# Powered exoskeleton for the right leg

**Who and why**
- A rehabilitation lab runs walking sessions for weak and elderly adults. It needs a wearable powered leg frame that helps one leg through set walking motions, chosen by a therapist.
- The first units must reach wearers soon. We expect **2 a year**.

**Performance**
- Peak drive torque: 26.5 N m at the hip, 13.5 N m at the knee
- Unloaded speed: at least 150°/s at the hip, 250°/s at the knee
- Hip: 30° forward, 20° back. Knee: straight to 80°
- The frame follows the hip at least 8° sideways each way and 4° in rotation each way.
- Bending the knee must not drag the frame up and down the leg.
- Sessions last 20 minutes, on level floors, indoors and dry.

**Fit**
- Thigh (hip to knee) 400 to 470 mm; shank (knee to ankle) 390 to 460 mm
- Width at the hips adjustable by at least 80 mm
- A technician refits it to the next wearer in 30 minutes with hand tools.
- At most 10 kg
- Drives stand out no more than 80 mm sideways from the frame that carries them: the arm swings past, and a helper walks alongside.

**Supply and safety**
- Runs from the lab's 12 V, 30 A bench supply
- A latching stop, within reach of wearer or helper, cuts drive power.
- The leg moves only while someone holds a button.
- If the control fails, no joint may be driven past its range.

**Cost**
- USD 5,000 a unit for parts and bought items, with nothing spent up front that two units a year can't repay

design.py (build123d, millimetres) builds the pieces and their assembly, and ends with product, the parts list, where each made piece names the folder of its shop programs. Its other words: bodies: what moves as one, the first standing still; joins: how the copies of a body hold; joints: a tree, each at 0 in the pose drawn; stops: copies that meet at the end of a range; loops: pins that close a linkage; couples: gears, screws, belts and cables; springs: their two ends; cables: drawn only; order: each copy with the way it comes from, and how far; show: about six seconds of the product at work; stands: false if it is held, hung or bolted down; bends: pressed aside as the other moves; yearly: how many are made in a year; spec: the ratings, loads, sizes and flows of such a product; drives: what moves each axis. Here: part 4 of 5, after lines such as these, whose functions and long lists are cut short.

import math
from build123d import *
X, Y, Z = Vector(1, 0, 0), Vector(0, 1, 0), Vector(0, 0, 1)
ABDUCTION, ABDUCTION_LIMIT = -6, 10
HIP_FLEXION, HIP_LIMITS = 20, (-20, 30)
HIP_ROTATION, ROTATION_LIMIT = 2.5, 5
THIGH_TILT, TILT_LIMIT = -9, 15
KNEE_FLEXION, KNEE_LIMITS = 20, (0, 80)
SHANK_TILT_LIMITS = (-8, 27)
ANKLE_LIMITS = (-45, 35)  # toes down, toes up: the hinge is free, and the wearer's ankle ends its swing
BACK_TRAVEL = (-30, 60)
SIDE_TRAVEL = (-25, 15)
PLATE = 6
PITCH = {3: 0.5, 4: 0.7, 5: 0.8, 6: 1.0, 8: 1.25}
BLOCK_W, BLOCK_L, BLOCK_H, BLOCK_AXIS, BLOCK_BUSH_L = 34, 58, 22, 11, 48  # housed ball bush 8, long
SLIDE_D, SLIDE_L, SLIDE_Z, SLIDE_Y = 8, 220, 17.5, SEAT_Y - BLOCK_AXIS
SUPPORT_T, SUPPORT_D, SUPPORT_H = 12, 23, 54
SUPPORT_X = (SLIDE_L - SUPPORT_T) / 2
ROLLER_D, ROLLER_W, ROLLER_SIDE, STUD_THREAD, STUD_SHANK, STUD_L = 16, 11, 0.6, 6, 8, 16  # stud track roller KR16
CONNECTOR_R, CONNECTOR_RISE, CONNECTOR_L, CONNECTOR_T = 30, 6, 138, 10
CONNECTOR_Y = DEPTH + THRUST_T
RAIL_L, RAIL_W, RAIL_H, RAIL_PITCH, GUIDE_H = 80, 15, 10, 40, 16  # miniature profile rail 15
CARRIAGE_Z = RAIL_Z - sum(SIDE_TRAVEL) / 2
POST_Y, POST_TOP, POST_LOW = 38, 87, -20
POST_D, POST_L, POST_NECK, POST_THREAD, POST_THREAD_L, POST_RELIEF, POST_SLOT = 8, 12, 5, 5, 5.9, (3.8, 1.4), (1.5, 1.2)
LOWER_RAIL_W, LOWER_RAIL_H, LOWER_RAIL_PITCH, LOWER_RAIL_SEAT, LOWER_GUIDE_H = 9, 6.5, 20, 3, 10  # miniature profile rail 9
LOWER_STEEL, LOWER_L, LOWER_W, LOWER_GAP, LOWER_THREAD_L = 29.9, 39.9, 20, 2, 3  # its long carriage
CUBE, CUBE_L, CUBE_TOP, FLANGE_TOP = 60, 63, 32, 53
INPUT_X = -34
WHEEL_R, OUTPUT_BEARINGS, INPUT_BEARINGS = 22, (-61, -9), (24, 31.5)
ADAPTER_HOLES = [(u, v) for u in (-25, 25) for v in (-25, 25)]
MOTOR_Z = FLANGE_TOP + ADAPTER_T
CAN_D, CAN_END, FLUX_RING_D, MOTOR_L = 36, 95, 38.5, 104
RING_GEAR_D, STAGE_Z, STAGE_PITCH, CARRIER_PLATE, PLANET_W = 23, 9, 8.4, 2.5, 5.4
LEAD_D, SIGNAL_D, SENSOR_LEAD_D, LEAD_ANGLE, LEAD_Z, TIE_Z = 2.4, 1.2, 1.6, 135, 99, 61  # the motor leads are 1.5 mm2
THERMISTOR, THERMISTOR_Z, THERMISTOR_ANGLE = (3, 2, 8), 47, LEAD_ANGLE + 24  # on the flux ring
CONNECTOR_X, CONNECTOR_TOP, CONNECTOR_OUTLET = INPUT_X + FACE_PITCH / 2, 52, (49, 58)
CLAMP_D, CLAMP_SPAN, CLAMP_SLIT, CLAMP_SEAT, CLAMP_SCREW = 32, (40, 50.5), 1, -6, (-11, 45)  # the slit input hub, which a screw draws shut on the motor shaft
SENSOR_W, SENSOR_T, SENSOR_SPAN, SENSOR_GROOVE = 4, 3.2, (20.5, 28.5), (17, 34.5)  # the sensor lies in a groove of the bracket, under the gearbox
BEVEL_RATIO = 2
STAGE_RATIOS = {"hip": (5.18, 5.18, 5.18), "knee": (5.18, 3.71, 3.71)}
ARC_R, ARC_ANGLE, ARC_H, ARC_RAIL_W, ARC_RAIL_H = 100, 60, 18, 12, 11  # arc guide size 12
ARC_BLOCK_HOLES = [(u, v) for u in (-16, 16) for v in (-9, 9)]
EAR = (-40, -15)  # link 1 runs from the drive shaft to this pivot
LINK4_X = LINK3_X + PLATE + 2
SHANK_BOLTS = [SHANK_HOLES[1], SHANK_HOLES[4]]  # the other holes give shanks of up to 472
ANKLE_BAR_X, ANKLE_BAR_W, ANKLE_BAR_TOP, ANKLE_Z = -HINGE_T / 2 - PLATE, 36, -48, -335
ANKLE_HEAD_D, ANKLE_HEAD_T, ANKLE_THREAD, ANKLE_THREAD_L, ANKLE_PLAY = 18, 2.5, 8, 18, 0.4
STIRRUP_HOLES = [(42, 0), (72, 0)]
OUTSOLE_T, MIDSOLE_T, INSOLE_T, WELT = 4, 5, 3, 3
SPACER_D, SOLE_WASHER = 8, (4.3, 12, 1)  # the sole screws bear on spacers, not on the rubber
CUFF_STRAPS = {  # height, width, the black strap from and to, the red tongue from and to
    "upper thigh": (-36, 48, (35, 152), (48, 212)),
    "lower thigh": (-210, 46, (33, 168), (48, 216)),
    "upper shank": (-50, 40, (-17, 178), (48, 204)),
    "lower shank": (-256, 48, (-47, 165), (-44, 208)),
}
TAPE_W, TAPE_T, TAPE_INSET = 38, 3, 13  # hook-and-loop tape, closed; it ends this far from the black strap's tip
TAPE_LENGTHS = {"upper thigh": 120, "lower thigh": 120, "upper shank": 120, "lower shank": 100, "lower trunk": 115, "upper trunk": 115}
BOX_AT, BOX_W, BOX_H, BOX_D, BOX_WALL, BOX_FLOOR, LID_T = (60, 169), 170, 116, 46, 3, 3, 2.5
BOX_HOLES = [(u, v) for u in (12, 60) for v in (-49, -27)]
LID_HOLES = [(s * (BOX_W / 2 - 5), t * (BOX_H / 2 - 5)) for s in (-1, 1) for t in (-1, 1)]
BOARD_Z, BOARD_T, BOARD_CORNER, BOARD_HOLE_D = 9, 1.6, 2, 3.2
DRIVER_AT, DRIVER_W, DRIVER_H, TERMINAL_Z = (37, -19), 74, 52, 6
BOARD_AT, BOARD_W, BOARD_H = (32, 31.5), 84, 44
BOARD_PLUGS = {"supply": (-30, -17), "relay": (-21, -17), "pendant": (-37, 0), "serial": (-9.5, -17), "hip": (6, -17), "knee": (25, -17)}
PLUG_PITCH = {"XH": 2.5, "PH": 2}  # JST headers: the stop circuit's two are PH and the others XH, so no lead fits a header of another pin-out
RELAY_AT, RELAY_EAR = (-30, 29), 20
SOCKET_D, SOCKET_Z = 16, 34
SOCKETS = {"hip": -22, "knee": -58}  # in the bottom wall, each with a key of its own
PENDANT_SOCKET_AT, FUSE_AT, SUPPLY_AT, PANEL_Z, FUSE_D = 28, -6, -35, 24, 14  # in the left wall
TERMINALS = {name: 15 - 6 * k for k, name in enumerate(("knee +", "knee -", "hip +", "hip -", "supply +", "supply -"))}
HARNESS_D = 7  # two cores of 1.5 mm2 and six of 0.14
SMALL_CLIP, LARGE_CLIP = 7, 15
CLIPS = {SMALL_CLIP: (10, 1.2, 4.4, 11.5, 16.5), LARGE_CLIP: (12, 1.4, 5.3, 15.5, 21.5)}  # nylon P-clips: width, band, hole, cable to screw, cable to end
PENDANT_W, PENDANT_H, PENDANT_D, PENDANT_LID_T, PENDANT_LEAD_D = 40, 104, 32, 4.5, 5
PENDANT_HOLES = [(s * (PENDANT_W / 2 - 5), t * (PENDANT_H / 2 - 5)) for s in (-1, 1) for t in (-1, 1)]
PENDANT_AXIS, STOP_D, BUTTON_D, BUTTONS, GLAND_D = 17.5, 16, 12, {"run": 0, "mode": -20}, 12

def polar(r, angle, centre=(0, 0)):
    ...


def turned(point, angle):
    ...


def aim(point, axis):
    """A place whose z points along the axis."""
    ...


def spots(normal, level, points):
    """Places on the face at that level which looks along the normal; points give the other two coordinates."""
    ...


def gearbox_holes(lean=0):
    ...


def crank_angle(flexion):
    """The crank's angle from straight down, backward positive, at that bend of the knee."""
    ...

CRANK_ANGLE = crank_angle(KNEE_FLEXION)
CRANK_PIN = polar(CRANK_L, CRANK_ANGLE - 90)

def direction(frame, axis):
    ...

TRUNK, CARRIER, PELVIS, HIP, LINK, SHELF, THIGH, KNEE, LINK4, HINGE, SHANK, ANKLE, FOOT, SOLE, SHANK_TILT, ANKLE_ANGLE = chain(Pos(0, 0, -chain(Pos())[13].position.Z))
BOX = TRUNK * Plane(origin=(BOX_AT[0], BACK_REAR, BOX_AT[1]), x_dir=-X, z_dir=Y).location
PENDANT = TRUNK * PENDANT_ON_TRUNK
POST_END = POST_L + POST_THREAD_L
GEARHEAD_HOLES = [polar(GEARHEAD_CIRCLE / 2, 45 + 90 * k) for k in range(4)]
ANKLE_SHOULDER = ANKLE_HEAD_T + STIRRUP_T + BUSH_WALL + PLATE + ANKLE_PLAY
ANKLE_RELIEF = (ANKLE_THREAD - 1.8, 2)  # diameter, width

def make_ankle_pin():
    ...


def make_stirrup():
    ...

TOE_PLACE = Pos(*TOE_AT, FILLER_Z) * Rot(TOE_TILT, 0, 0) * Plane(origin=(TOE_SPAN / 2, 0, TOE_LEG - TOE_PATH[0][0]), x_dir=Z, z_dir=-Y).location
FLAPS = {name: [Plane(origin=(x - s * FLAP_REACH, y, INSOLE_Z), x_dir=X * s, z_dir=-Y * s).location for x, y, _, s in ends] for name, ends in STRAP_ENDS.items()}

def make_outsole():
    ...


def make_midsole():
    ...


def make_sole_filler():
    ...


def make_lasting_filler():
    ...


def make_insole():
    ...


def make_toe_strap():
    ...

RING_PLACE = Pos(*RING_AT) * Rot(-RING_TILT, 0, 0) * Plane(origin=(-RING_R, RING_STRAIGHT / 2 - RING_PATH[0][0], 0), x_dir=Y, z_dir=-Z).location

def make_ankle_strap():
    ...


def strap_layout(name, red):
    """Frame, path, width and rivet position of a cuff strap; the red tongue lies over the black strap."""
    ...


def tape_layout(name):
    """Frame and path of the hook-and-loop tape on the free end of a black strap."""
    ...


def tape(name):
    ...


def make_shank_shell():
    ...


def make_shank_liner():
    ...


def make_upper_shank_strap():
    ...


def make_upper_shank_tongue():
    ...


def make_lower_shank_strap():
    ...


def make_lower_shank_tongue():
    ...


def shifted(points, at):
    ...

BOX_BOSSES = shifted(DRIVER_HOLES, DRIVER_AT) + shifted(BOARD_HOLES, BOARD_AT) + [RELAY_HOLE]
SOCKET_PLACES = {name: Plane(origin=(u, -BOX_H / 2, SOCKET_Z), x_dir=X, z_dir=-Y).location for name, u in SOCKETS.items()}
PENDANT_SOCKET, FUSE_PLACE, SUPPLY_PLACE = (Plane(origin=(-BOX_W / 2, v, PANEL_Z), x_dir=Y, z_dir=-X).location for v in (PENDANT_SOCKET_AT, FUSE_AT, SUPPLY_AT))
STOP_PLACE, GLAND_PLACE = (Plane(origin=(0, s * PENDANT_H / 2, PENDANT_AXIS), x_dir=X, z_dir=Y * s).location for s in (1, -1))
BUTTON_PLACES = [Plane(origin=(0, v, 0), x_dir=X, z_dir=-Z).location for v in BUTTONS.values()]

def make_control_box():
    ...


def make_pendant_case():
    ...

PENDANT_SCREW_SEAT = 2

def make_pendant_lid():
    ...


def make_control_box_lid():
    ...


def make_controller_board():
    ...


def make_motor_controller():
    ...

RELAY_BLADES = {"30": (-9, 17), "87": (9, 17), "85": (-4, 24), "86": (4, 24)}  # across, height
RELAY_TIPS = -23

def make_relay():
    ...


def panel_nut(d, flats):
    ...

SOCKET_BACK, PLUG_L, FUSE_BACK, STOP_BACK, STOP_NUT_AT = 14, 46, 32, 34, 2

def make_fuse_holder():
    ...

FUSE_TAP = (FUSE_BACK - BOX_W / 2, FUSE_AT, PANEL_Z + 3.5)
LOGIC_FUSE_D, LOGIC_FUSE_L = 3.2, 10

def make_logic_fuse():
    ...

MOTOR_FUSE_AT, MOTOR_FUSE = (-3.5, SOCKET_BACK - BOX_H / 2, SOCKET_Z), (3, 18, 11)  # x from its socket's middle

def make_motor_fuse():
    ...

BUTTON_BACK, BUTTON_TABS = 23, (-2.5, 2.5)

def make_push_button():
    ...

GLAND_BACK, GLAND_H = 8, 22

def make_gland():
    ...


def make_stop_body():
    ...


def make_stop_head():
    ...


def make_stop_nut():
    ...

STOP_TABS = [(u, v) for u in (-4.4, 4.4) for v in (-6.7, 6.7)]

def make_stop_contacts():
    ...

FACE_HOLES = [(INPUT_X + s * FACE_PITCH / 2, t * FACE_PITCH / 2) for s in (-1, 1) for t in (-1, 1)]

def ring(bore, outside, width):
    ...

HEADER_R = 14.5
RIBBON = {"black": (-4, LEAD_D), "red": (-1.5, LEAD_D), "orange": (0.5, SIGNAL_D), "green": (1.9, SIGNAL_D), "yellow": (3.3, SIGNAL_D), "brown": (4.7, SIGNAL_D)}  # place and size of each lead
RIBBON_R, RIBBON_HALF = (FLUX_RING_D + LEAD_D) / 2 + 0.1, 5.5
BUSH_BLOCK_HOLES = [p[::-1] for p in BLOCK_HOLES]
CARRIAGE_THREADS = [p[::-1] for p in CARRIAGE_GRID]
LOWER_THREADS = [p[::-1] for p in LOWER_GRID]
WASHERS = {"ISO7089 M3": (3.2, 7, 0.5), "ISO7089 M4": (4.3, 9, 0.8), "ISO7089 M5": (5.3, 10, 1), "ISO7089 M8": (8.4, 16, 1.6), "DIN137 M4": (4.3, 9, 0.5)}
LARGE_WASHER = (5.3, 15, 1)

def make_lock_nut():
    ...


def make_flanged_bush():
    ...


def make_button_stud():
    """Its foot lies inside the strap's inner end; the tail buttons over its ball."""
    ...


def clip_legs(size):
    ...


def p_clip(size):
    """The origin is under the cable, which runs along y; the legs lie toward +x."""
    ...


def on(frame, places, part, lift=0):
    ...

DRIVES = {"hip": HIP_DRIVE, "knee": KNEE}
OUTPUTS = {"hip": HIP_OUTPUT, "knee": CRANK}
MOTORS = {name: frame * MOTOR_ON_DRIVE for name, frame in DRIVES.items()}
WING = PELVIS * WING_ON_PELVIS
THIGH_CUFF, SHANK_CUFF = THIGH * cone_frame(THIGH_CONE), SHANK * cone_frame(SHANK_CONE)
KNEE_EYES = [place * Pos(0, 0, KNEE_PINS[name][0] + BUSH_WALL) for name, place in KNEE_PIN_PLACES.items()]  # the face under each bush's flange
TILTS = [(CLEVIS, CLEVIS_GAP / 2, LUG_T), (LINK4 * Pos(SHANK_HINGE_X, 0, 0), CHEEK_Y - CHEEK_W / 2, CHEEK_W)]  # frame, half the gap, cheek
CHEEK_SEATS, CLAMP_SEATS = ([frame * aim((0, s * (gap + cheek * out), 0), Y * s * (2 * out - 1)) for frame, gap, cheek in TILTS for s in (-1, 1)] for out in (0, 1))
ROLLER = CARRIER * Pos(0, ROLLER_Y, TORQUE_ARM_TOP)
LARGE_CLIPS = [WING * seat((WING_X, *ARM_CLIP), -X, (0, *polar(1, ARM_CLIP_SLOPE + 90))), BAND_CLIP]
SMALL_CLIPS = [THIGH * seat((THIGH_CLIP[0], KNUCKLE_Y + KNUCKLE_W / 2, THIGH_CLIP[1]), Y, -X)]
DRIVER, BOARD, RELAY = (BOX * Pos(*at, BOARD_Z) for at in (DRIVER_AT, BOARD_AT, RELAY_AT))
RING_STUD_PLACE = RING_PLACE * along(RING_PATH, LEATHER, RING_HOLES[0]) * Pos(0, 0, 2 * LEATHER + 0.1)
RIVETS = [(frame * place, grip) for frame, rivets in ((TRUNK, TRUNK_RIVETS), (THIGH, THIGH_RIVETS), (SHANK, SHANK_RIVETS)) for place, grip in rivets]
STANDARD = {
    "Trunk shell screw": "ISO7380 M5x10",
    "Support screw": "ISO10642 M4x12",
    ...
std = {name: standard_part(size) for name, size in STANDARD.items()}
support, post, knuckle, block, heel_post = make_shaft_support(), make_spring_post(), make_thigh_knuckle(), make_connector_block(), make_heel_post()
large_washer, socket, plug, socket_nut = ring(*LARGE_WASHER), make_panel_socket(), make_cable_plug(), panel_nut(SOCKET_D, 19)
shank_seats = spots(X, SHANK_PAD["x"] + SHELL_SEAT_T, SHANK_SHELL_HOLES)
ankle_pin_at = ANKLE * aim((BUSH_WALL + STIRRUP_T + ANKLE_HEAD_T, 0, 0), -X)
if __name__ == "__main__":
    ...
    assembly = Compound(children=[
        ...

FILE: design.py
        SHANK * aim((ANKLE_BAR_X - PLATE, *SHANK_BOLTS[0]), -X) * std["Upper shank bolt"],  # Upper shank bolt
        SHANK * aim((ANKLE_BAR_X - PLATE, *SHANK_BOLTS[1]), -X) * std["Lower shank bolt"],  # Lower shank bolt
        SHANK * make_shank_shell(),  # Shank shell
        *on(SHANK, shank_seats, large_washer),  # Shank shell washer
        *on(SHANK, shank_seats, std["Shank shell screw"], LARGE_WASHER[2]),  # Shank shell screw
        SHANK_CUFF * make_shank_liner(),  # Shank liner
        SHANK * strap_layout("upper shank", 0)[0] * make_upper_shank_strap(),  # Upper shank strap
        SHANK * tape_layout("upper shank")[0] * tape("upper shank"),  # Upper shank tape
        SHANK * strap_layout("upper shank", 1)[0] * make_upper_shank_tongue(),  # Upper shank tongue
        SHANK * strap_layout("lower shank", 0)[0] * make_lower_shank_strap(),  # Lower shank strap
        SHANK * tape_layout("lower shank")[0] * tape("lower shank"),  # Lower shank tape
        SHANK * strap_layout("lower shank", 1)[0] * make_lower_shank_tongue(),  # Lower shank tongue
        ANKLE * aim((0, 0, 0), X) * make_flanged_bush(),  # Ankle bush
        ankle_pin_at * make_ankle_pin(),  # Ankle pin
        ankle_pin_at * Pos(0, 0, ANKLE_SHOULDER) * std["Ankle washer"],  # Ankle washer
        ankle_pin_at * Pos(0, 0, ANKLE_SHOULDER + WASHERS["ISO7089 M8"][2]) * make_lock_nut(),  # Ankle nut
        FOOT * make_stirrup(),  # Foot upright
        SOLE * make_outsole(),  # Outsole
        SOLE * make_midsole(),  # Midsole
        SOLE * make_sole_filler(),  # Sole filler
        SOLE * make_lasting_filler(),  # Lasting filler
        SOLE * make_insole(),  # Insole
        *on(SOLE, spots(Z, OUTSOLE_T, STIRRUP_HOLES), ring(4.3, SPACER_D, MIDSOLE_T)),  # Sole spacer
        *on(SOLE, spots(-Z, OUTSOLE_T, STIRRUP_HOLES), ring(*SOLE_WASHER)),  # Sole washer
        *on(SOLE, spots(-Z, OUTSOLE_T, STIRRUP_HOLES), std["Sole screw"], SOLE_WASHER[2]),  # Sole screw
        SOLE * TOE_PLACE * make_toe_strap(),  # Toe strap
        *on(SOLE, FLAPS["heel"], heel_post),  # Heel post
        SOLE * RING_PLACE * make_ankle_strap(),  # Ankle strap
        SOLE * RING_STUD_PLACE * make_button_stud(),  # Ankle strap stud
        *[place * Pos(-CLIPS[LARGE_CLIP][3], 0, 0) * p_clip(LARGE_CLIP) for place in LARGE_CLIPS],  # Large cable clip
        *on(Pos(), LARGE_CLIPS, std["Large clip washer"], clip_legs(LARGE_CLIP)),  # Large clip washer
        *on(Pos(), LARGE_CLIPS, std["Large clip screw"], clip_legs(LARGE_CLIP) + WASHERS["ISO7089 M5"][2]),  # Large clip screw
        *[place * Pos(-CLIPS[SMALL_CLIP][3], 0, 0) * p_clip(SMALL_CLIP) for place in SMALL_CLIPS],  # Small cable clip
        *on(Pos(), SMALL_CLIPS, std["Small clip washer"], clip_legs(SMALL_CLIP)),  # Small clip washer
        *on(Pos(), SMALL_CLIPS, std["Small clip screw"], clip_legs(SMALL_CLIP) + WASHERS["ISO7089 M4"][2]),  # Small clip screw
        BOX * make_control_box(),  # Control box
        *on(BOX, spots(Z, BOX_FLOOR, BOX_HOLES), std["Box spring washer"]),  # Box spring washer
        *on(BOX, spots(Z, BOX_FLOOR + WASHERS["DIN137 M4"][2], BOX_HOLES), std["Box screw"]),  # Box screw
        BOX * Pos(0, 0, BOX_D) * make_control_box_lid(),  # Control box lid
        *on(BOX, spots(Z, BOX_D + LID_T, LID_HOLES), std["Lid screw"]),  # Lid screw
        BOARD * make_controller_board(),  # Controller board
        DRIVER * make_motor_controller(),  # Motor controller
        RELAY * make_relay(),  # Stop relay
        *on(BOX, spots(Z, BOARD_Z + BOARD_T, BOX_BOSSES), std["Board screw"]),  # Board screw
        BOX * SOCKET_PLACES["hip"] * socket,  # Hip socket
        BOX * SOCKET_PLACES["hip"] * socket_nut,  # Hip socket nut
        BOX * SOCKET_PLACES["hip"] * plug,  # Hip plug
        BOX * SOCKET_PLACES["knee"] * socket,  # Knee socket
        BOX * SOCKET_PLACES["knee"] * socket_nut,  # Knee socket nut
        BOX * SOCKET_PLACES["knee"] * plug,  # Knee plug
        *[BOX * Pos(SOCKETS[name], 0, 0) * Pos(*MOTOR_FUSE_AT) * make_motor_fuse() for name in DRIVES],  # Motor fuse
        BOX * SUPPLY_PLACE * socket,  # Supply socket
        BOX * SUPPLY_PLACE * socket_nut,  # Supply socket nut
        BOX * PENDANT_SOCKET * socket,  # Pendant socket
        BOX * PENDANT_SOCKET * socket_nut,  # Pendant socket nut
        BOX * PENDANT_SOCKET * plug,  # Pendant plug
        BOX * FUSE_PLACE * make_fuse_holder(),  # Fuse holder
        BOX * FUSE_PLACE * panel_nut(FUSE_D, 17),  # Fuse holder nut
        BOX * aim(FUSE_TAP, X) * make_logic_fuse(),  # Logic fuse
        PENDANT * make_pendant_case(),  # Pendant case
        PENDANT * Pos(0, 0, PENDANT_D) * make_pendant_lid(),  # Pendant lid
        *on(PENDANT, spots(Z, PENDANT_D + PENDANT_SCREW_SEAT, PENDANT_HOLES), std["Pendant screw"]),  # Pendant screw
        *on(PENDANT, BUTTON_PLACES, make_push_button()),  # Push button
        *on(PENDANT, BUTTON_PLACES, panel_nut(BUTTON_D, 14)),  # Push button nut
        PENDANT * GLAND_PLACE * make_gland(),  # Pendant gland
        PENDANT * GLAND_PLACE * panel_nut(GLAND_D, 17),  # Pendant gland nut
        PENDANT * STOP_PLACE * make_stop_body(),  # Emergency stop body
        PENDANT * STOP_PLACE * make_stop_head(),  # Emergency stop head
        PENDANT * STOP_PLACE * Pos(0, 0, STOP_NUT_AT - BOX_WALL) * make_stop_nut(),  # Emergency stop nut
        PENDANT * STOP_PLACE * make_stop_contacts(),  # Emergency stop contacts
    ])


# ======== The product

def one(*names):
    return [f"{name}-1" for name in names]


def some(name, count, first=1):
    return [f"{name}-{first + k}" for k in range(count)]


def of(drive, name, count=1):
    """The copies of a shared piece that belong to the hip's or the knee's drive."""
    return some(name, count, list(DRIVES).index(drive) * count + 1)


def at(frame, *point):
    return [round(v, 3) for v in (frame * Pos(*point)).position]


def way(frame, axis):
    return [round(v, 6) for v in direction(frame, axis)]


def thread(m, start, end, male=False, pitch=None):
    return {"male": male, "d": m, "pitch": pitch or PITCH[m], "from": list(start), "to": list(end)}


def threads(places, m, depth):
    return [thread(m, at(p, 0, 0, 0), at(p, 0, 0, -depth)) for p in places]


def made(folder, material, finish, **more):
    return {"folder": folder, "material": material, "finish": finish, **more}


def bought(name, material, finish, grams, **more):
    return {"bought": name, "material": material, "finish": finish, "grams": grams, **more}


AL_PLATE, AL_HARD, AL_SHEET, PIN_STEEL = "aluminium 6061-T6", "aluminium 7075-T6", "aluminium 5052-H32", "alloy steel 42CrMo4"
BLACK, RED, GREEN, WHITE = "#17171a plastic", "#5e1418 plastic", "#8fe07c plastic", "#f6f4ee plastic"
GEARBOX = "right-angle bevel gearbox size 60, 2:1, clamp hub input for a flatted shaft of 6, hollow output 14, 45 N m"
GEAR_MOTORS = {
    "hip": "planetary gear motor 32 mm, 12 V, 139:1, 60 rpm, 13.2 N m and 20 A at stall, suppressed, with encoder",
    "knee": "planetary gear motor 32 mm, 12 V, 71:1, 118 rpm, 6.8 N m and 20 A at stall, suppressed, with encoder",
}
SIDE_GUIDE = "profile rail and carriage miniature 15, 80 long, 4.61 kN"
LOWER_GUIDE = "profile rail and carriage miniature 9, long, 80 long, 2.55 kN"
ARC_GUIDE = "curved profile rail and carriage 12, radius 100, 60 degrees, 4.7 kN"
DRIVE_CONNECTOR = "keyed latching connector pair, 2 x 23 A and 6 signal contacts"
CONNECTORS = {"Hip": "16 mm, key A, 2 x 25 A and 6 signal contacts", "Knee": "16 mm, key B, 2 x 25 A and 6 signal contacts", "Pendant": "16 mm, 6 contacts of 4 A"}
TRACK_ROLLER = "stud track roller KR16, 16 x 11, stud M6, 3.15 kN"
PUSH_BUTTON = "sealed push button M12 x 0.75, momentary, 1 NO, 2 A"
SUPPLY_SOCKET = "keyed push-pull panel socket 16 mm for the 12 V supply, 2 x 30 A"
FUSE_HOLDER = "panel fuse holder 6.3 x 32 with fuse 30 A"
STOP_BUTTON = "emergency stop button 16 mm, 30 mm head, twist release, 2 NC"
COMPOSITE = "mild steel strip with sintered bronze and PTFE lining"
SHELL_WASHER = bought("large or penny washer ISO7093 M5, 15 x 1, zinc steel", "mild steel", "zinc steel", 1.21)
BLACK_SCREWS = ("Carriage screw", "Thigh bolt", "Lower shank bolt", "Arc carriage screw", "Tilt clamp screw, thread lock")
STRAPS = [f"{name.capitalize()} {layer}" for name in CUFF_STRAPS for layer in ("strap", "tongue")] + ["Trunk strap", "Lower trunk tongue", "Upper trunk tongue"]
BARE_PLATES = {
    "Back plate": "back_plate", "Shaft support": "shaft_support", "Hinge carrier": "carrier", "Width connector": "width_connector", "Hip drive bracket": "hip_bracket",
    "Motor adapter": "motor_adapter", "Thigh shelf": "thigh_shelf", "Clevis": "clevis", "Thigh knuckle": "thigh_knuckle", "Thigh bar": "thigh_bar",
    "Thigh extension": "thigh_extension", "Knee wedge": "knee_wedge", "Knee drive bracket": "knee_bracket", "Knee link 4": "knee_link_4",
    "Connector block": "connector_block", "Shank hinge": "shank_hinge", "Shank bar": "shank_bar", "Ankle bar": "ankle_bar",
}
STEEL_PINS = ("Abduction pin", "Hip drive shaft", "Knee drive shaft", "Ear pin", "Crank pin", "Rear pin")


def folder(name):
    return name.lower().replace(" ", "_")


def sewn_tape(name):
    length = TAPE_LENGTHS[name]
    return bought(f"sew-on hook-and-loop tape for the {name.replace('lower trunk', 'trunk')}, {TAPE_W} x {length}, both halves", "nylon fabric", BLACK, round(0.027 * length, 1))


def gear_motor_pieces(drive):
    name, side = GEAR_MOTORS[drive], drive.capitalize()
    return {
        f"{side} gearhead": bought(name, "steel", "bright steel", 104, threads=threads(spots(-Z, 0, GEARHEAD_HOLES), 3, 7)),
        f"{side} output stage": bought(name, "steel", "steel", 21),
        f"{side} middle stage": bought(name, "steel", "steel", 16),
        f"{side} first stage": bought(name, "steel", "steel", 14),
        f"{side} motor stator": bought(name, "steel and ferrite", "zinc steel", 112),
        f"{side} motor rotor": bought(name, "steel and copper", "copper", 80),
        f"{side} encoder board": bought(name, "FR4 and PA6", "#1c3f8f plastic", 8),
        f"{side} encoder magnet": bought(name, "ferrite", "#33302e plastic", 5),
    }


def connector_pieces(name):
    socket = f"circular panel socket {CONNECTORS[name]}"
    return {
        f"{name} socket": bought(socket, "brass", "nickel", 14, threads=[thread(SOCKET_D, (0, 0, 0), (0, 0, -10), True, 1), thread(SOCKET_D, (0, 0, 2), (0, 0, 10), True, 1)]),
        f"{name} socket nut": bought(socket, "brass", "nickel", 2.5, threads=nut_thread(SOCKET_D, 1)),
        f"{name} plug": bought(f"circular cable plug {CONNECTORS[name]}", "zinc", "nickel", 24, threads=[thread(SOCKET_D, (0, 0, 3), (0, 0, 10.5), pitch=1)]),
    }


def nut_thread(d, pitch):
    return [thread(d, (0, 0, -BOX_WALL), (0, 0, -BOX_WALL - 3), pitch=pitch)]


PIECES = {
    **{name: {"bought": size, "finish": "blackened steel" if name in BLACK_SCREWS else "zinc steel"} for name, size in STANDARD.items()},
    **{name: made(where, AL_PLATE, "aluminium") for name, where in BARE_PLATES.items()},
    **{name: made(folder(name), PIN_STEEL, "steel") for name in STEEL_PINS},
    "Spring post": made("spring_post", "stainless steel 303", "stainless steel", threads=[thread(POST_THREAD, (0, 0, POST_L + POST_RELIEF[1]), (0, 0, POST_END), True)]),
    **{name: made(folder(name), "stainless steel 303", "stainless steel") for name in ("Shaft cap", "Knee pin cap")},
    **{name: made(folder(name), "spring steel", "steel") for name in ("Outer slide spring", "Inner slide spring", "Side spring")},
    **{name: made(folder(name), "PA12", WHITE) for name in ("Trunk shell", "Thigh shell", "Shank shell")},
    **{name: made(folder(name), "PA12", "dark grey plastic") for name in ("Control box", "Control box lid", "Pendant case", "Pendant lid", "Motor guard")},
    **{name: made(folder(name), "foam", GREEN) for name in ("Thigh liner", "Shank liner")},
    **{name: made(folder(name), "leather", RED if "tongue" in name else BLACK) for name in STRAPS + ["Toe strap", "Ankle strap", "Heel post"]},
    **{name: made(folder(name), "rubber", "black rubber") for name in ("Outsole", "Midsole", "Sole filler", "Lasting filler", "Insole")},
    "L-bracket": made("l_bracket", AL_SHEET, "aluminium"),
    "Foot upright": made("stirrup", AL_SHEET, "aluminium"),
    "Hip output link": made("hip_link", AL_HARD, "aluminium"),
    **{name: made(folder(name), AL_HARD, "aluminium") for name in ("Knee crank", "Knee link 3", "Torque track")},
    "Ankle pin": made("ankle_pin", PIN_STEEL, "steel", threads=[thread(ANKLE_THREAD, (0, 0, ANKLE_SHOULDER + ANKLE_RELIEF[1]), (0, 0, ANKLE_SHOULDER + ANKLE_THREAD_L), True)]),
    "Controller board": made("controller_board", "FR4", "green"),
    "Ankle washer": {"bought": STANDARD["Ankle washer"], "finish": "brass"},
    "Ankle nut": {"bought": "ISO7040 M8", "finish": "brass"},
    "Knee thrust washer": bought("polymer thrust washer 10 x 18 x 1, 80 MPa", "PA6-GF30", "grey plastic", 0.26),
    "Track roller stud": bought(TRACK_ROLLER, "bearing steel", "ground steel", 9, threads=[thread(STUD_THREAD, (0, 0, -STUD_SHANK), (0, 0, -STUD_L), True)]),
    "Track roller": bought(TRACK_ROLLER, "bearing steel", "ground steel", 10),
    "Stop buffer": bought("polyurethane round cord 4 mm, 90 Shore A, 9 long", "TPU", "black rubber", 0.14),
    "Joint magnet": bought("ring magnet 32 x 25 x 3, magnetised across, neodymium", "neodymium", "nickel", 7),
    "Joint sensor": bought("linear Hall sensor, 5 V, ratiometric, potted 4 x 3 x 8, with lead", "epoxy", "black plastic", 0.3),
    "Motor thermistor": bought("surface thermistor NTC 10k, 150 C, with lead", "epoxy", "black plastic", 0.2),
    "Motor fuse": bought("resettable fuse 16 V, 7 A hold, 12 A trip, radial", "epoxy", "yellow plastic", 1),
    "Drive key": bought("parallel key DIN6885 A 5 x 5 x 25, steel C45", "steel C45", "bright steel", 4.7),
    "Abduction bush": bought("wrapped composite bush 20 x 23 x 10", COMPOSITE, "tin-plated steel", 7.6),
    "Abduction thrust washer": bought("composite thrust washer 20 x 36 x 1.5", COMPOSITE, "tin-plated steel", 7.9),
    **{name: bought("flanged composite bush 10 x 12 x 7, flange 18", COMPOSITE, "tin-plated steel", 2.87) for name in ("Knee bush", "Ankle bush")},
    "Sole spacer": bought("aluminium round spacer M4 x 5, plain, outside 8", "aluminium", "plain aluminium", 0.48),
    "Sole washer": bought("large or penny washer ISO7093 M4, 12 x 1, zinc steel", "mild steel", "zinc steel", 0.77),
    "Ankle strap stud": bought("screw-back button stud, head 5, for leather to 4", "brass", "nickel", 1),
    **{f"{name.capitalize()} tape": sewn_tape(name) for name in CUFF_STRAPS},
    "Trunk tape": sewn_tape("lower trunk"),
    **{f"{name} shell washer": SHELL_WASHER for name in ("Trunk", "Thigh", "Shank")},
    **{f"Tilt {name} washer": bought("safety washer DIN 9250 S 6, 6.4 x 10 x 0.7, serrated on both faces", "spring steel", "blackened spring steel", 0.25) for name in ("cheek", "head")},
    "Abduction shim": bought("shim ring 12 x 18 x 0.5, steel, DIN 988", "steel strip, cold rolled", "steel", 0.555),
    "Side stop dowel": bought("hardened dowel pin 6 m6 x 28, steel, ISO 8734", "hardened steel, 60 HRC", "ground steel", 6.2),
    **{name: bought("hardened dowel pin 3 m6 x 10, steel, ISO 8734", "hardened steel, 60 HRC", "ground steel", 0.55) for name in ("Rail dowel", "Tab dowel")},
    "Arc stop spacer": bought("aluminium round spacer M3 x 8, plain, outside 6", "aluminium", "plain aluminium", 0.44),
    "Slide shaft": bought("linear shaft 8 h6 x 220, induction hardened and ground", "hardened shaft steel", "ground steel", 86),
    "Ball bush block": bought("housed linear ball bush 8, long, block 34 x 58 x 22, 431 N", "aluminium", "aluminium", 102, threads=threads(spots(-Z, 0, BUSH_BLOCK_HOLES), 4, 8)),
    "Side rail": bought(SIDE_GUIDE, "bearing steel", "ground steel", 85),
    "Side carriage": bought(SIDE_GUIDE, "bearing steel", "ground steel", 53, threads=threads(spots(Z, GUIDE_H, CARRIAGE_THREADS), 3, 4)),
    "Side carriage end caps": bought(SIDE_GUIDE, "acetal (POM)", "#1f7a4d plastic", 4),
    "Side carriage wipers": bought(SIDE_GUIDE, "rubber NBR", "#c0281e plastic", 2),
    "Lower side rail": bought(LOWER_GUIDE, "bearing steel", "ground steel", 30),
    "Lower side carriage": bought(LOWER_GUIDE, "bearing steel", "ground steel", 26, threads=threads(spots(Z, LOWER_GUIDE_H, LOWER_THREADS), 3, LOWER_THREAD_L)),
    "Arc rail": bought(ARC_GUIDE, "bearing steel", "blackened steel", 87),
    "Arc carriage": bought(ARC_GUIDE, "bearing steel", "blackened steel", 80, threads=threads(spots(Z, ARC_H, ARC_BLOCK_HOLES), 4, 6)),
    "Gearbox housing": bought(GEARBOX, "aluminium", "#16181c paint", 430, inside="aluminium", threads=threads(spots(X, 0, gearbox_holes()), 5, 10) + threads(spots(Y, CUBE / 2, FACE_HOLES), 4, 8) + threads(spots(-Y, -CUBE / 2, FACE_HOLES), 4, 8)),
    "Gearbox input flange": bought(GEARBOX, "aluminium", "#16181c paint", 140, threads=threads(spots(Z, FLANGE_TOP, shifted(ADAPTER_HOLES, (INPUT_X, 0))), 4, 10)),
    "Gearbox cover": bought(GEARBOX, "steel", "steel", 10),
    "Gearbox seal": bought(GEARBOX, "steel and NBR", "#101012 plastic", 14),
    "Gearbox filler plug": bought(GEARBOX, "steel", "bright steel", 2),
    "Gearbox wheel": bought(GEARBOX, "case-hardened steel", "steel", 262),
    "Gearbox pinion": bought(GEARBOX, "case-hardened steel", "steel", 96, threads=[thread(5, (CLAMP_SLIT / 2, *CLAMP_SCREW), (8, *CLAMP_SCREW))]),
    "Gearbox clamp screw": bought(GEARBOX, "alloy steel 12.9", "blackened steel", 3.5, threads=[thread(5, (0, 0, 0), (0, 0, -12), True)]),
    "Output bearing 6805 outer ring": bought(GEARBOX, "bearing steel", "steel", 14),
    "Output bearing 6805 inner ring": bought(GEARBOX, "bearing steel", "steel", 8),
    "Input bearing 6902 outer ring": bought(GEARBOX, "bearing steel", "steel", 11),
    "Input bearing 6902 inner ring": bought(GEARBOX, "bearing steel", "steel", 6),
    **gear_motor_pieces("hip"),
    **gear_motor_pieces("knee"),
    "Cable tie": bought("cable tie 2.5 x 160, nylon, 80 N", "pa66", "black plastic", 0.45, flexible=True),
    "Drive socket": bought(DRIVE_CONNECTOR, "pa6", "black plastic", 5),
    "Drive plug": bought(DRIVE_CONNECTOR, "pa6", "black plastic", 5),
    "Large cable clip": bought("nylon P-clip 15 mm, 12 wide, M5, black", "pa6", "black plastic", 1.57),
    "Small cable clip": bought("nylon P-clip 7 mm, 10 wide, M4, black", "pa6", "black plastic", 0.7, flexible=True),
    "Motor controller": bought("dual brushed motor controller, 2 x 45 A, 6 to 34 V, serial, with current limit and brake clamp", "FR4 and aluminium", "#20242a paint", 72),
    "Stop relay": bought("automotive relay 12 V, 40 A, normally open, coil 80 ohms", "pa6", "black plastic", 34),
    **{piece: entry for name in CONNECTORS for piece, entry in connector_pieces(name).items()},
    "Supply socket": bought(SUPPLY_SOCKET, "brass", "nickel", 14, threads=[thread(SOCKET_D, (0, 0, 0), (0, 0, -10), True, 1)]),
    "Supply socket nut": bought(SUPPLY_SOCKET, "brass", "nickel", 2.5, threads=nut_thread(SOCKET_D, 1)),
    "Push button": bought(PUSH_BUTTON, "stainless steel 304", "stainless steel", 5.8, threads=[thread(BUTTON_D, (0, 0, 0), (0, 0, -12), True, 0.75)]),
    "Push button nut": bought(PUSH_BUTTON, "nickel brass", "nickel", 1.1, threads=nut_thread(BUTTON_D, 0.75)),
    "Pendant gland": {"bought": "GLAND M12", "finish": "black plastic"},
    "Pendant gland nut": bought("locknut M12 x 1.5 for a cable gland, nylon", "pa6", "black plastic", 0.5, threads=nut_thread(GLAND_D, 1.5)),
    "Logic fuse": bought("axial fuse 1 A in a shrink sleeve", "tinned copper", "green plastic", 0.4),
    "Fuse holder": bought(FUSE_HOLDER, "brass in bakelite", "black plastic", 11, threads=[thread(FUSE_D, (0, 0, 0), (0, 0, -10), True, 1)]),
    "Fuse holder nut": bought(FUSE_HOLDER, "pa6", "black plastic", 1, threads=nut_thread(FUSE_D, 1)),
    "Emergency stop body": bought(STOP_BUTTON, "pa6", "yellow plastic", 5, threads=[thread(STOP_D, (0, 0, -9.5), (0, 0, -0.5), True, 1)]),
    "Emergency stop head": bought(STOP_BUTTON, "pa6", "red plastic", 6),
    "Emergency stop nut": bought(STOP_BUTTON, "pa6", "grey plastic", 1.5, threads=[thread(STOP_D, (0, 0, -STOP_NUT_AT - 4), (0, 0, -STOP_NUT_AT), pitch=1)]),
    "Emergency stop contacts": bought(STOP_BUTTON, "pa6", "grey plastic", 5),
}

# ---- What moves as one


def gearbox_parts(drive):
    """The gearbox's fixed, output and input parts."""
    fixed = [c for n in ("housing", "input flange", "cover", "seal", "filler plug") for c in of(drive, f"Gearbox {n}")]
    fixed += of(drive, "Output bearing 6805 outer ring", 2) + of(drive, "Input bearing 6902 outer ring", 2)
    return fixed, of(drive, "Gearbox wheel") + of(drive, "Output bearing 6805 inner ring", 2), of(drive, "Gearbox pinion") + of(drive, "Gearbox clamp screw") + of(drive, "Input bearing 6902 inner ring", 2)


def motor_parts(drive, *names):
    return one(*[f"{drive.capitalize()} {name}" for name in names])


def drive_case(drive):
    screws = [c for n in ("Gearbox screw", "Adapter screw", "Gearhead screw") for c in of(drive, n, 4)]
    singles = [c for n in ("Motor adapter", "Cable tie", "Motor thermistor", "Joint sensor", "Drive socket", "Drive plug", "Drive socket screw", "Motor guard") for c in of(drive, n)]
    return gearbox_parts(drive)[0] + motor_parts(drive, "gearhead", "motor stator", "encoder board") + screws + singles + of(drive, "Stop buffer", 2) + of(drive, "Motor guard screw", 2)


def drive_output(drive):
    return gearbox_parts(drive)[1] + motor_parts(drive, "drive shaft") + [c for n in ("Joint magnet", "Drive key", "Shaft cap", "Shaft cap screw, thread lock") for c in of(drive, n)]


def gear_train(drive):
    return {
        f"{drive} input": gearbox_parts(drive)[2] + motor_parts(drive, "output stage"),
        f"{drive} middle stage": motor_parts(drive, "middle stage"),
        f"{drive} first stage": motor_parts(drive, "first stage"),
        f"{drive} rotor": motor_parts(drive, "motor rotor", "encoder magnet"),
    }


def cuff_parts(name):
    return one(f"{name} shell", f"{name} liner", *[s for s in STRAPS if name.lower() in s], *[f"{level} {name.lower()} tape" for level in ("Upper", "Lower")]) + some(f"{name} shell washer", 3) + some(f"{name} shell screw", 3)


def clip_parts(size, k):
    return [f"{size} cable clip-{k}", f"{size} clip washer-{k}"]


def tilt_parts(k):
    return some("Tilt cheek washer", 2, 2 * k + 1) + some("Tilt head washer", 2, 2 * k + 1)


def eye_parts(k):
    """What stays with a knee eye, and what stays with its pin."""
    return [f"Knee bush-{k}", f"Knee thrust washer-{k}"], [f"Knee {name}-{k}" for name in ("pin screw, thread lock", "pin cap", "cap screw, thread lock")]


CARRIAGE = one("Side carriage", "Side carriage end caps", "Side carriage wipers")
SANDAL = one("Outsole", "Midsole", "Sole filler", "Lasting filler", "Insole", "Toe strap", "Ankle strap", "Ankle strap stud") + some("Heel post", 2) + [c for n in ("spacer", "washer", "screw") for c in some(f"Sole {n}", 2)]
BODIES = {
    "trunk": one("Trunk shell"),
    "carrier": one("Hinge carrier", "Track roller stud", "Abduction stop dowel", "Abduction shim", "Abduction pin", "Abduction screw, thread lock") + some("Abduction thrust washer", 2) + some("Ball bush block", 2) + some("Carrier screw", 8),
    "track roller": one("Track roller"),
    "pelvis": one("Width connector", "Abduction bush", "L-bracket", "Side rail", "Side stop dowel", "Spring post", "Side spring") + some("Rail dowel", 4)
    + some("Large clip screw", 2) + some("Width bolt", 4) + some("Side rail screw", 2) + clip_parts("Large", 1) + clip_parts("Large", 2)
    + one("Lower side carriage") + some("Tab dowel", 2) + some("Lower carriage screw, thread lock", 4),
    "hip drive": one("Hip drive bracket") + ["Spring post-2"] + CARRIAGE + some("Carriage washer", 4) + some("Carriage screw", 4) + drive_case("hip")
    + one("Lower side rail") + some("Lower rail screw, thread lock", 4),
    "hip link": one("Hip output link", "Arc carriage") + some("Arc carriage screw", 4) + drive_output("hip"),
    "thigh shelf": one("Thigh shelf", "Arc rail", "Clevis") + some("Arc rail screw", 3) + some("Arc stop spacer", 2) + some("Arc stop screw", 2) + some("Clevis screw", 4),
    "thigh": one("Thigh bar", "Thigh extension", "Knee wedge", "Knee drive bracket") + eye_parts(1)[0] + tilt_parts(0) + some("Tilt clamp screw, thread lock", 2) + some("Thigh knuckle", 2) + some("Knuckle screw", 4)
    + some("Thigh bolt", 2) + some("Wedge screw", 4) + cuff_parts("Thigh") + some("Short rivet", 2, 3) + some("Long rivet", 2, 3) + clip_parts("Small", 1) + one("Small clip screw") + drive_case("knee"),
    "knee crank": one("Knee crank", "Crank pin") + eye_parts(2)[1] + drive_output("knee"),
    "knee link 3": one("Knee link 3", "Ear pin", "Rear pin", "Knee pin set screw") + eye_parts(1)[1] + eye_parts(3)[1] + ["Knee pin cap-4"],
    "knee link 4": one("Knee link 4") + eye_parts(2)[0] + eye_parts(3)[0] + some("Connector block", 2) + some("Connector block screw", 4),
    "shank": one("Shank hinge", "Shank bar", "Shank hinge bolt", "Ankle bar", "Upper shank bolt", "Lower shank bolt", "Ankle bush") + tilt_parts(1) + some("Tilt clamp screw, thread lock", 2, 3)
    + some("Shank hinge screw", 4) + cuff_parts("Shank") + some("Short rivet", 2, 5) + some("Long rivet", 2, 5),
    "foot": one("Foot upright", "Ankle pin", "Ankle washer", "Ankle nut") + SANDAL,
    **gear_train("hip"),
    **gear_train("knee"),
}

RIVETED = {  # each strap with its rivet
    "Trunk strap-1": "Short rivet-1", "Lower trunk tongue-1": "Long rivet-1", "Trunk strap-2": "Short rivet-2", "Upper trunk tongue-1": "Long rivet-2",
    "Upper thigh strap-1": "Short rivet-3", "Upper thigh tongue-1": "Long rivet-3", "Lower thigh strap-1": "Short rivet-4", "Lower thigh tongue-1": "Long rivet-4",
    "Upper shank strap-1": "Short rivet-5", "Upper shank tongue-1": "Long rivet-5", "Lower shank strap-1": "Short rivet-6", "Lower shank tongue-1": "Long rivet-6",
}
TAPES = some("Trunk tape", 2) + one(*[f"{name.capitalize()} tape" for name in CUFF_STRAPS])
JOINS = [
    *[[pin, plate, "press"] for pins, plate in (
        (some("Slide stop dowel", 2), "Back plate-1"), (one("Abduction stop dowel"), "Hinge carrier-1"), (one("Abduction bush"), "Width connector-1"),
        (some("Rail dowel", 4) + some("Tab dowel", 2) + one("Side stop dowel"), "L-bracket-1"), (of("hip", "Stop buffer", 2), "Hip drive bracket-1"),
        (one("Knee bush") + of("knee", "Stop buffer", 2), "Knee drive bracket-1"), (some("Knee bush", 2, 2), "Knee link 4-1"),
        (one("Ankle bush"), "Ankle bar-1"), (one("Ankle pin"), "Foot upright-1")) for pin in pins],
    *[[*of(drive, piece), *other, how] for drive in DRIVES for piece, other, how in (
        ("Gearbox pinion", motor_parts(drive, "output stage"), "clamp"), ("Joint magnet", of(drive, "Gearbox wheel"), "glue"), ("Joint sensor", motor_parts(drive, "drive bracket"), "glue"),
        ("Motor thermistor", motor_parts(drive, "motor stator"), "glue"), ("Motor fuse", motor_parts(drive, "socket"), "solder"))],
    [*one("Pendant case", "Trunk shell"), "rests"],
    *[[*of(drive, "Cable tie"), *motor_parts(drive, "motor stator"), "tie"] for drive in DRIVES],
    *[[rivet, band, "stake"] for band, rivet in RIVETED.items()],
    *[[rivet, f"{shell} shell-1", "stake"] for shell in ("Trunk", "Thigh", "Shank") for rivet in sorted({r for band, r in RIVETED.items() if shell.lower() in band.lower()})],
    *[[band, TAPES[k // 2], "sew"] for k, band in enumerate(RIVETED)],
    [*one("Logic fuse", "Fuse holder"), "solder"],
    *[[*one(f"{name} liner", f"{name} shell"), "glue"] for name in ("Thigh", "Shank")],
    *[[*one(*pair), "glue"] for pair in (("Outsole", "Midsole"), ("Midsole", "Sole filler"), ("Sole filler", "Lasting filler"), ("Lasting filler", "Insole"))],
    *[[band, other, how] for band in one("Toe strap") + some("Heel post", 2) for other, how in (("Insole-1", "sew"), ("Sole filler-1", "glue"))],
    *[[post, "Ankle strap-1", "sew"] for post in some("Heel post", 2)],
]

# ---- Axes. The knee is driven at its crank, link 2 of the four-bar


def joint(name, kind, parent, child, frame, point, axis, limits=None, pose=0, **more):
    span = {"range": [round(v - pose, 2) for v in limits]} if limits else {}
    return {"name": name, "type": kind, "on": parent, "moves": child, "at": at(frame, *point), "axis": way(frame, axis), **span, **more}


def both_ways(limit):
    return -limit, limit


DRIVE_BODIES = {"hip": "hip drive", "knee": "thigh"}

# Abduction, rotation and ankle swing freely; the "load" that holds and moves them is the wearer's leg
# Each tilt is clamped by two M6 screws, whose serrated washers hold some 40 N m
JOINTS = [
    joint("back slide", "slide", "trunk", "carrier", CARRIER, (0, SLIDE_Y, SLIDE_Z), X, BACK_TRAVEL),
    joint("track roller", "hinge", "carrier", "track roller", ROLLER, (0, 0, ROLLER_SIDE + ROLLER_W / 2), Z),
    joint("hip abduction", "hinge", "carrier", "pelvis", CARRIER, (0, CONNECTOR_Y + CONNECTOR_T / 2, 0), Y, both_ways(ABDUCTION_LIMIT), ABDUCTION, holds_by="load"),
    joint("side slide", "slide", "pelvis", "hip drive", HIP, (PLATE + GUIDE_H / 2, 0, CARRIAGE_Z), Z, SIDE_TRAVEL),
    joint("hip", "hinge", "hip drive", "hip link", HIP, (INPUT_X, 0, 0), -X, HIP_LIMITS, HIP_FLEXION),
    joint("hip rotation", "hinge", "hip link", "thigh shelf", SHELF, (ARC_R, 0, ARC_RAIL_H / 2), Z, both_ways(ROTATION_LIMIT), HIP_ROTATION, holds_by="load"),
    joint("thigh tilt", "hinge", "thigh shelf", "thigh", THIGH, (0, 0, 0), -Y, both_ways(TILT_LIMIT), THIGH_TILT, holds_by=one("Clevis") + tilt_parts(0)[:1]),
    joint("knee", "hinge", "thigh", "knee crank", KNEE, (INPUT_X, 0, 0), X, [crank_angle(a) for a in KNEE_LIMITS], CRANK_ANGLE),
    joint("knee link 4", "hinge", "knee crank", "knee link 4", KNEE, (LINK4_X + PLATE / 2, *CRANK_PIN), X),
    joint("knee link 3", "hinge", "thigh", "knee link 3", KNEE, (PLATE / 2, *EAR), X),
    joint("shank tilt", "hinge", "knee link 4", "shank", HINGE, (0, 0, 0), -Y, SHANK_TILT_LIMITS, SHANK_TILT, holds_by=one("Connector block") + tilt_parts(1)[:1]),
    joint("ankle", "hinge", "shank", "foot", ANKLE, (-PLATE / 2, 0, 0), -X, ANKLE_LIMITS, ANKLE_ANGLE, holds_by="load"),
    *[joint(body, "hinge", DRIVE_BODIES[drive], body, MOTORS[drive], (0, 0, z), Z) for drive in DRIVES
      for body, z in zip(gear_train(drive), (INPUT_BEARINGS[1] - MOTOR_Z, STAGE_Z + STAGE_PITCH, STAGE_Z + 2 * STAGE_PITCH, TIE_Z))],
]
RANGES = {j["name"]: j.get("range") for j in JOINTS}
STOPS = [{"joint": name, "at": RANGES[name][end], "between": pair} for name, pairs in {
    "back slide": [["Ball bush block-1", dowel] for dowel in some("Slide stop dowel", 2)],
    "hip abduction": [one("Width connector", "Abduction stop dowel")] * 2,
    "side slide": [one("Hip drive bracket", "Side stop dowel")] * 2,
    "hip": [one("Hip output link", "Hip drive bracket")] * 2,
    "hip rotation": [["Arc carriage-1", spacer] for spacer in some("Arc stop spacer", 2)[::-1]],
    "thigh tilt": [one("Thigh knuckle", "Clevis")] * 2,
    "knee": [one("Knee crank", "Knee drive bracket")] * 2,
    "shank tilt": [one("Shank hinge", "Knee link 4")] * 2,
}.items() for end, pair in enumerate(pairs)]


def gear_couples(drive, sense):
    bodies, stages = list(gear_train(drive)), motor_parts(drive, "output stage", "middle stage", "first stage", "motor rotor")
    bevel = {"follows": bodies[0], "drive": drive, "ratio": sense * BEVEL_RATIO, "between": of(drive, "Gearbox pinion") + of(drive, "Gearbox wheel"), "unit": True}
    return [bevel] + [{"follows": bodies[k + 1], "drive": bodies[k], "ratio": ratio, "between": [stages[k + 1], stages[k]], "unit": True} for k, ratio in enumerate(STAGE_RATIOS[drive])]


SPRINGS = [
    {"copy": f"{name} slide spring-{k + 1}", "from": ["trunk", at(TRUNK, s * (SUPPORT_X - SUPPORT_T / 2), SLIDE_Y, z)], "to": ["carrier", at(CARRIER, s * BLOCK_BUSH_L / 2, SLIDE_Y, z)]}
    for name, s in (("Outer", -1), ("Inner", 1)) for k, z in enumerate((-SLIDE_Z, SLIDE_Z))
] + [{"copy": "Side spring-1", "from": ["pelvis", at(WING, PLATE + GUIDE_H / 2, POST_Y, POST_TOP - POST_D / 2)], "to": ["hip drive", at(HIP, PLATE + GUIDE_H / 2, POST_Y, POST_LOW + POST_D / 2)]}]



def corners(body, frame, *points):
    return [(body, (frame * Pos(*p)).position) for p in points]


def cable(d, finish, line, bend=3.5):
    """A cable along (body, point) corners, each rounded to that many diameters."""
    ways = [(b - a).normalized() for (_, a), (_, b) in zip(line, line[1:])]
    through = [(*line[0], ways[0])]
    for (body, point), a, b in zip(line[1:], ways, ways[1:]):
        reach = bend * d * math.tan(math.radians(a.get_angle(b)) / 2)
        through += [(body, point - a * reach, a), (body, point + b * reach, b)] if reach > d / 4 else [(body, point, a)]
    through.append((*line[-1], ways[-1]))
    return {"d": d, "finish": finish, "through": [[body, [round(v, 2) for v in point], [round(v, 4) for v in heads]] for body, point, heads in through]}


def motor_leads(drive):
    """Two motor and four encoder leads down the can, and the thermistor's beside them, round the gearhead to the socket; the angle sensor's enters from below."""
    def to_socket(k, o, ribbon):
        entry = (CONNECTOR_X - INPUT_X + 3.5 * (k % 4 - 1.5), CUBE / 2 + 3.5 + 3.5 * (k // 4))
        round_gearhead = [(*ribbon, 30 + o), (-26, -8, 26 + o), (-8, -27, 22 + o), (25, -27, 14 + o), (27, 12, 13 + o)] if drive == "hip" else [(*ribbon, 23 - o), (-4, 27, 18 - o)]
        return [*round_gearhead, (*entry, 12 + o), (*entry, CONNECTOR_TOP - MOTOR_Z)]

    body, leads = DRIVE_BODIES[drive], []
    for k, (colour, (o, d)) in enumerate(RIBBON.items()):
        header, bow, ribbon = (turned((r, o), LEAD_ANGLE) for r in (HEADER_R, HEADER_R + 3.75 * LEAD_D, RIBBON_R))
        points = [(*header, LEAD_Z), (*bow, LEAD_Z), (*ribbon, TIE_Z + 8), *to_socket(k, o, ribbon)]
        leads.append(cable(d, f"{colour} plastic", corners(body, MOTORS[drive], *points), bend=3.2))
    bead, x = polar(FLUX_RING_D / 2 + THERMISTOR[1] / 2, THERMISTOR_ANGLE), SENSOR_T / 2
    leads.append(cable(SENSOR_LEAD_D, "black plastic", corners(body, MOTORS[drive], (*bead, THERMISTOR_Z), *to_socket(len(RIBBON), 6.5, bead))))
    points = [(x, SENSOR_SPAN[1], 0), (x, SENSOR_GROOVE[1], 0), (-11.5, SENSOR_GROOVE[1] + 1, 0), (-11.5, SENSOR_GROOVE[1] + 1, CUBE_TOP + 1)]
    return leads + [cable(SENSOR_LEAD_D, "black plastic", corners(body, DRIVES[drive], *points), bend=3.2)]


def through_clip(body, place, size, lateral, *runs):
    return corners(body, place, *[(lateral - CLIPS[size][3], run, size / 2 + CLIPS[size][1]) for run in runs])


def harness(drive):
    """From a drive's plug, with a loop at each joint, to its socket in the control box. The knee's has a bight behind the thigh for the longest setting."""
    y, top = CONNECTOR_OUTLET
    lateral = (HARNESS_D / 2 + 0.1) * (1 if drive == "hip" else -1)
    line = corners(DRIVE_BODIES[drive], DRIVES[drive], (CONNECTOR_X, y, top), (CONNECTOR_X, y, top + 26))
    if drive == "hip":
        line += corners("hip drive", HIP, (-8, 84, 120))
    else:
        line += corners("thigh", THIGH, (65, 100, -205), (65, 100, -125)) + through_clip("thigh", SMALL_CLIPS[0], SMALL_CLIP, 0, -45, 0, 30)
        line += corners("thigh", THIGH, (40, 104, -8)) + corners("hip drive", HIP, (12, 96, 0))
    line += through_clip("pelvis", LARGE_CLIPS[0], LARGE_CLIP, lateral, -36, 0, 80) + through_clip("pelvis", LARGE_CLIPS[1], LARGE_CLIP, lateral, 0, 45)
    u, low = SOCKETS[drive], -BOX_H / 2 - PLUG_L
    line += corners("trunk", BOX, (u + 62, low - 131 + 2 * lateral, SOCKET_Z + 26), (u, low - 131 + 2 * lateral, SOCKET_Z), (u, low, SOCKET_Z))
    return cable(HARNESS_D, "black rubber", line)


def pendant_cables():
    """The lead, long enough for the pendant to be held in front of the body, and its cores inside the pendant."""
    line = corners("trunk", BOX * PENDANT_SOCKET, (0, 0, PLUG_L), (0, 0, PLUG_L + 26)) + corners("trunk", TRUNK, (205, 100, -110))
    line += corners("trunk", PENDANT * GLAND_PLACE, (0, 0, 120), (0, 0, -GLAND_BACK))
    mouth, lid = GLAND_BACK - PENDANT_H / 2, PENDANT_D - 3
    cores = [[(s * 1.2, mouth, PENDANT_AXIS + t), (s * 1.2, mouth + 4, PENDANT_AXIS + t), (s * (10.5 + t), mouth + 15, PENDANT_AXIS + 4 * t), (s * (10.5 + t), 7, PENDANT_AXIS + 4 * t),
              (u, 13, PENDANT_AXIS - v), (u, PENDANT_H / 2 - STOP_BACK, PENDANT_AXIS - v)] for u, v in STOP_TABS for s, t in [(math.copysign(1, u), math.copysign(1, -v))]]
    cores += [[(u / 5, mouth, PENDANT_AXIS + k - 0.5), (u / 5, mouth + 4, PENDANT_AXIS + k - 0.5), (u * (1 + 0.6 * k), mouth + 12, lid), (u * (1 + 0.6 * k), v - 7, lid), (u, v, lid), (u, v, BUTTON_BACK)]
              for k, v in enumerate(sorted(BUTTONS.values())) for u in BUTTON_TABS]
    return [cable(PENDANT_LEAD_D, "black rubber", line)] + [cable(1, "yellow plastic", corners("trunk", PENDANT, *points), bend=3.2) for points in cores]


def box_wire(d, colour, *points):
    return cable(d, f"{colour} plastic", corners("trunk", BOX, *points), bend=3.2)


def box_wiring():
    cups, level, deck = SOCKET_BACK - BOX_H / 2, BOARD_Z + TERMINAL_Z, BOARD_Z + BOARD_T
    pole = {name: (DRIVER_AT[0] - DRIVER_W / 2, DRIVER_AT[1] + v, level) for name, v in TERMINALS.items()}
    pad = {name: (BOARD_AT[0] + u, BOARD_AT[1] + v, deck) for name, (u, v) in BOARD_PLUGS.items()}
    blade = {name: (RELAY_AT[0] + u, RELAY_AT[1] + RELAY_TIPS, BOARD_Z + w) for name, (u, w) in RELAY_BLADES.items()}
    fuse_end, fuse_side = (FUSE_BACK - BOX_W / 2, FUSE_AT, PANEL_Z - 1), (FUSE_BACK - BOX_W / 2 - 7, FUSE_AT - 6, PANEL_Z)
    plus, minus = ((SOCKET_BACK - BOX_W / 2, SUPPLY_AT + s * 2, PANEL_Z + s * 2) for s in (1, -1))
    tap = (FUSE_TAP[0] + LOGIC_FUSE_L, *FUSE_TAP[1:])
    ground, pendant = (pad["supply"][0] + PLUG_PITCH["XH"], *pad["supply"][1:]), (SOCKET_BACK - BOX_W / 2, PENDANT_SOCKET_AT, PANEL_Z)
    header = (DRIVER_AT[0] - 4, DRIVER_AT[1] + 23, BOARD_Z + 10)

    def moved(point, u=None, v=None, w=None):
        return tuple(old if new is None else new for old, new in zip(point, (u, v, w)))

    wires = [
        box_wire(3, "red", plus, moved(plus, u=fuse_side[0]), moved(fuse_side, v=FUSE_AT - 12), fuse_side),
        box_wire(3, "red", fuse_end, moved(fuse_end, u=blade["30"][0]), moved(blade["30"], v=blade["30"][1] - 0.5), blade["30"]),
        box_wire(3, "red", blade["87"], moved(blade["87"], v=-12), moved(pole["supply +"], u=blade["87"][0]), pole["supply +"]),
        box_wire(3, "black", minus, moved(minus, u=-62), moved(pole["supply -"], u=-44), pole["supply -"]),
        box_wire(1.4, "red", tap, moved(tap, u=-39), (-30, -7, 41), moved(pad["supply"], v=4, w=41), moved(pad["supply"], w=30), pad["supply"]),
        box_wire(1.4, "black", moved(minus, w=PANEL_Z + 3), moved(minus, u=-66, w=PANEL_Z + 3), (-66, -20, 42), (-28, -12, 43), moved(ground, v=1, w=43), moved(ground, w=30), ground),
        *[box_wire(1.4, "blue", blade[n], moved(blade[n], v=-2 + o), moved(pad["relay"], u=pad["relay"][0] + o, v=-2 + o, w=37 + 0.8 * o), moved(pad["relay"], u=pad["relay"][0] + o, w=27), moved(pad["relay"], u=pad["relay"][0] + o)) for n, o in (("85", 0), ("86", PLUG_PITCH["PH"]))],
        box_wire(3, "grey", pendant, moved(pendant, u=-63), moved(pad["pendant"], u=-51, w=42), moved(pad["pendant"], w=42), pad["pendant"]),
        box_wire(1.8, "grey", header, moved(header, w=30), moved(pad["serial"], w=30), pad["serial"]),
    ]
    for drive in DRIVES:
        u = SOCKETS[drive]
        for sign, colour, s in (("+", "red", -1), ("-", "black", 1)):
            start, end = (u + 3.5 * s, cups + MOTOR_FUSE[1] * (s < 0), SOCKET_Z - 2), pole[f"{drive} {sign}"]
            if drive == "hip":
                turns = [moved(start, v=end[1] + 11), moved(end, u=-10, v=end[1] + 11, w=SOCKET_Z - 4), moved(end, u=-10)] if s < 0 else [moved(start, v=end[1] - 6), moved(end, u=-9, w=SOCKET_Z - 4), moved(end, u=-9)]
            else:
                turns = [moved(start, v=start[1] + 10), moved(end, u=-38, v=end[1] - 8), moved(end, u=-26)]
            wires.append(box_wire(2.4, colour, start, *turns, end))
        start, (turn, height) = (u + 1.5, cups, SOCKET_Z + 3), (-12, 35) if drive == "hip" else (-8, 43)
        wires.append(box_wire(3, "grey", start, moved(start, v=cups + 14), moved(pad[drive], v=turn, w=height), moved(pad[drive], w=height), pad[drive]))
    return wires


# ---- Order of assembly


def put(copies, frame, axis, travel=30):
    return {"put": copies, "from": way(frame, axis), "travel": travel}


def first(name):
    return {"put": one(name)}


def gearbox_steps(drive):
    frame = DRIVES[drive]
    return [
        put(of(drive, "Stop buffer", 2), frame, X), put(of(drive, "Joint sensor"), frame, -X),
        put(sum(gearbox_parts(drive), []), frame, -X, 80), put(of(drive, "Gearbox screw", 4) + of(drive, "Joint magnet"), frame, X),
    ]


def motor_steps(drive):
    """The gear motor with its adapter, on the gearbox, whose hub is then drawn shut through the hole in the flange."""
    frame, motor = DRIVES[drive], motor_parts(drive, "gearhead", "output stage", "middle stage", "first stage", "motor stator", "motor rotor", "encoder board", "encoder magnet")
    return [
        {"group": f"{drive} motor", "steps": [{"put": motor}, put(of(drive, "Motor adapter"), frame, -Z), put(of(drive, "Gearhead screw", 4), frame, -Z), {"put": of(drive, "Cable tie"), "in_place": "tied"}]},
        put([f"@{drive} motor"], frame, Z),
        put(of(drive, "Adapter screw", 4), frame, Z),
        put(of(drive, "Motor thermistor"), frame * Rot(0, 0, THERMISTOR_ANGLE), X, 10),
        put(of(drive, "Drive socket") + of(drive, "Drive plug"), frame, Y),
        put(of(drive, "Drive socket screw"), frame, Y),
    ]


def guard_steps(drive):
    frame = DRIVES[drive]
    return [put(of(drive, "Motor guard"), frame, -X, 80), put(of(drive, "Motor guard screw", 2), frame, -Y)]


def shaft_steps(drive):
    frame = OUTPUTS[drive]
    return [
        {"group": f"{drive} shaft", "steps": [{"put": motor_parts(drive, "drive shaft")}, put(of(drive, "Drive key"), frame, -Z)]},
        put([f"@{drive} shaft"], frame, X, 100),
        put(of(drive, "Shaft cap"), frame, -X),
        put(of(drive, "Shaft cap screw, thread lock"), frame, -X),
    ]


def strap_steps(shell):
    """Each black strap is riveted to its shell, and then its tongue."""
    steps = []
    for k, ((band, rivet), (place, _)) in enumerate(zip(RIVETED.items(), RIVETS)):
        if shell in band.lower():
            steps += [{"put": [layer], "in_place": "wound"} for layer in [TAPES[k // 2]] * (k % 2) + [band]] + [put([rivet], place, Z, 15)]
    return steps


def cuff_steps(name, frame, cuff):
    side = name.capitalize()
    return [
        put(one(f"{side} shell"), frame, X, 60),
        put(some(f"{side} shell washer", 3), frame, X, 20),
        put(some(f"{side} shell screw", 3), frame, X, 20),
        *strap_steps(name),
        put(one(f"{side} liner"), cuff, Z, 300),
    ]


def clip_steps(size, k):
    place = (LARGE_CLIPS if size == "Large" else SMALL_CLIPS)[k - 1]
    return [put([copy], place, Z, 20) for copy in clip_parts(size, k) + [f"{size} clip screw-{k}"]]


def tilt_steps(k):
    seats = [(f"Tilt head washer-{n + 1}", f"Tilt clamp screw, thread lock-{n + 1}", CLAMP_SEATS[n]) for n in (2 * k, 2 * k + 1)]
    return [put(tilt_parts(k)[:2], TILTS[k][0], -X), *[put([copy], place, Z) for *copies, place in seats for copy in copies]]


def cap_steps(k):
    (_, washer), (_, cap, screw) = eye_parts(k)
    return [put([copy], KNEE_EYES[k - 1], Z, 15) for copy in (washer, cap, screw)]


FOOT_STEPS = [
    first("Midsole"), put(one("Outsole"), SOLE, -Z), put(one("Sole filler"), SOLE, Z), put(one("Lasting filler"), SOLE, Z),
    {"group": "upright", "steps": [first("Foot upright"), put(one("Ankle pin"), FOOT, X, 40)]},
    put(["@upright"], SOLE, Z), *[put(some(f"Sole {name}", 2), SOLE, -Z) for name in ("spacer", "washer", "screw")],
    {"group": "upper", "steps": [first("Insole"), {"put": one("Toe strap"), "in_place": "wound"}, put(["Heel post-1"], SOLE, -X), put(["Heel post-2"], SOLE, X)]},
    {"put": ["@upper"], "path": [way(SOLE, Z * 10), way(SOLE, X * 130)]}, {"put": one("Ankle strap"), "in_place": "wound"}, put(one("Ankle strap stud"), SOLE * RING_STUD_PLACE, Z, 8),
]
SHANK_STEPS = [
    first("Shank hinge"), put(one("Shank bar"), HINGE, -X), put(some("Shank hinge screw", 4) + one("Shank hinge bolt"), HINGE, -X),
    {"group": "ankle bar", "steps": [first("Ankle bar"), put(one("Ankle bush"), ANKLE, X)]},
    put(["@ankle bar"], SHANK, -X), put(one("Upper shank bolt", "Lower shank bolt"), SHANK, -X),
    *cuff_steps("shank", SHANK, SHANK_CUFF),
]
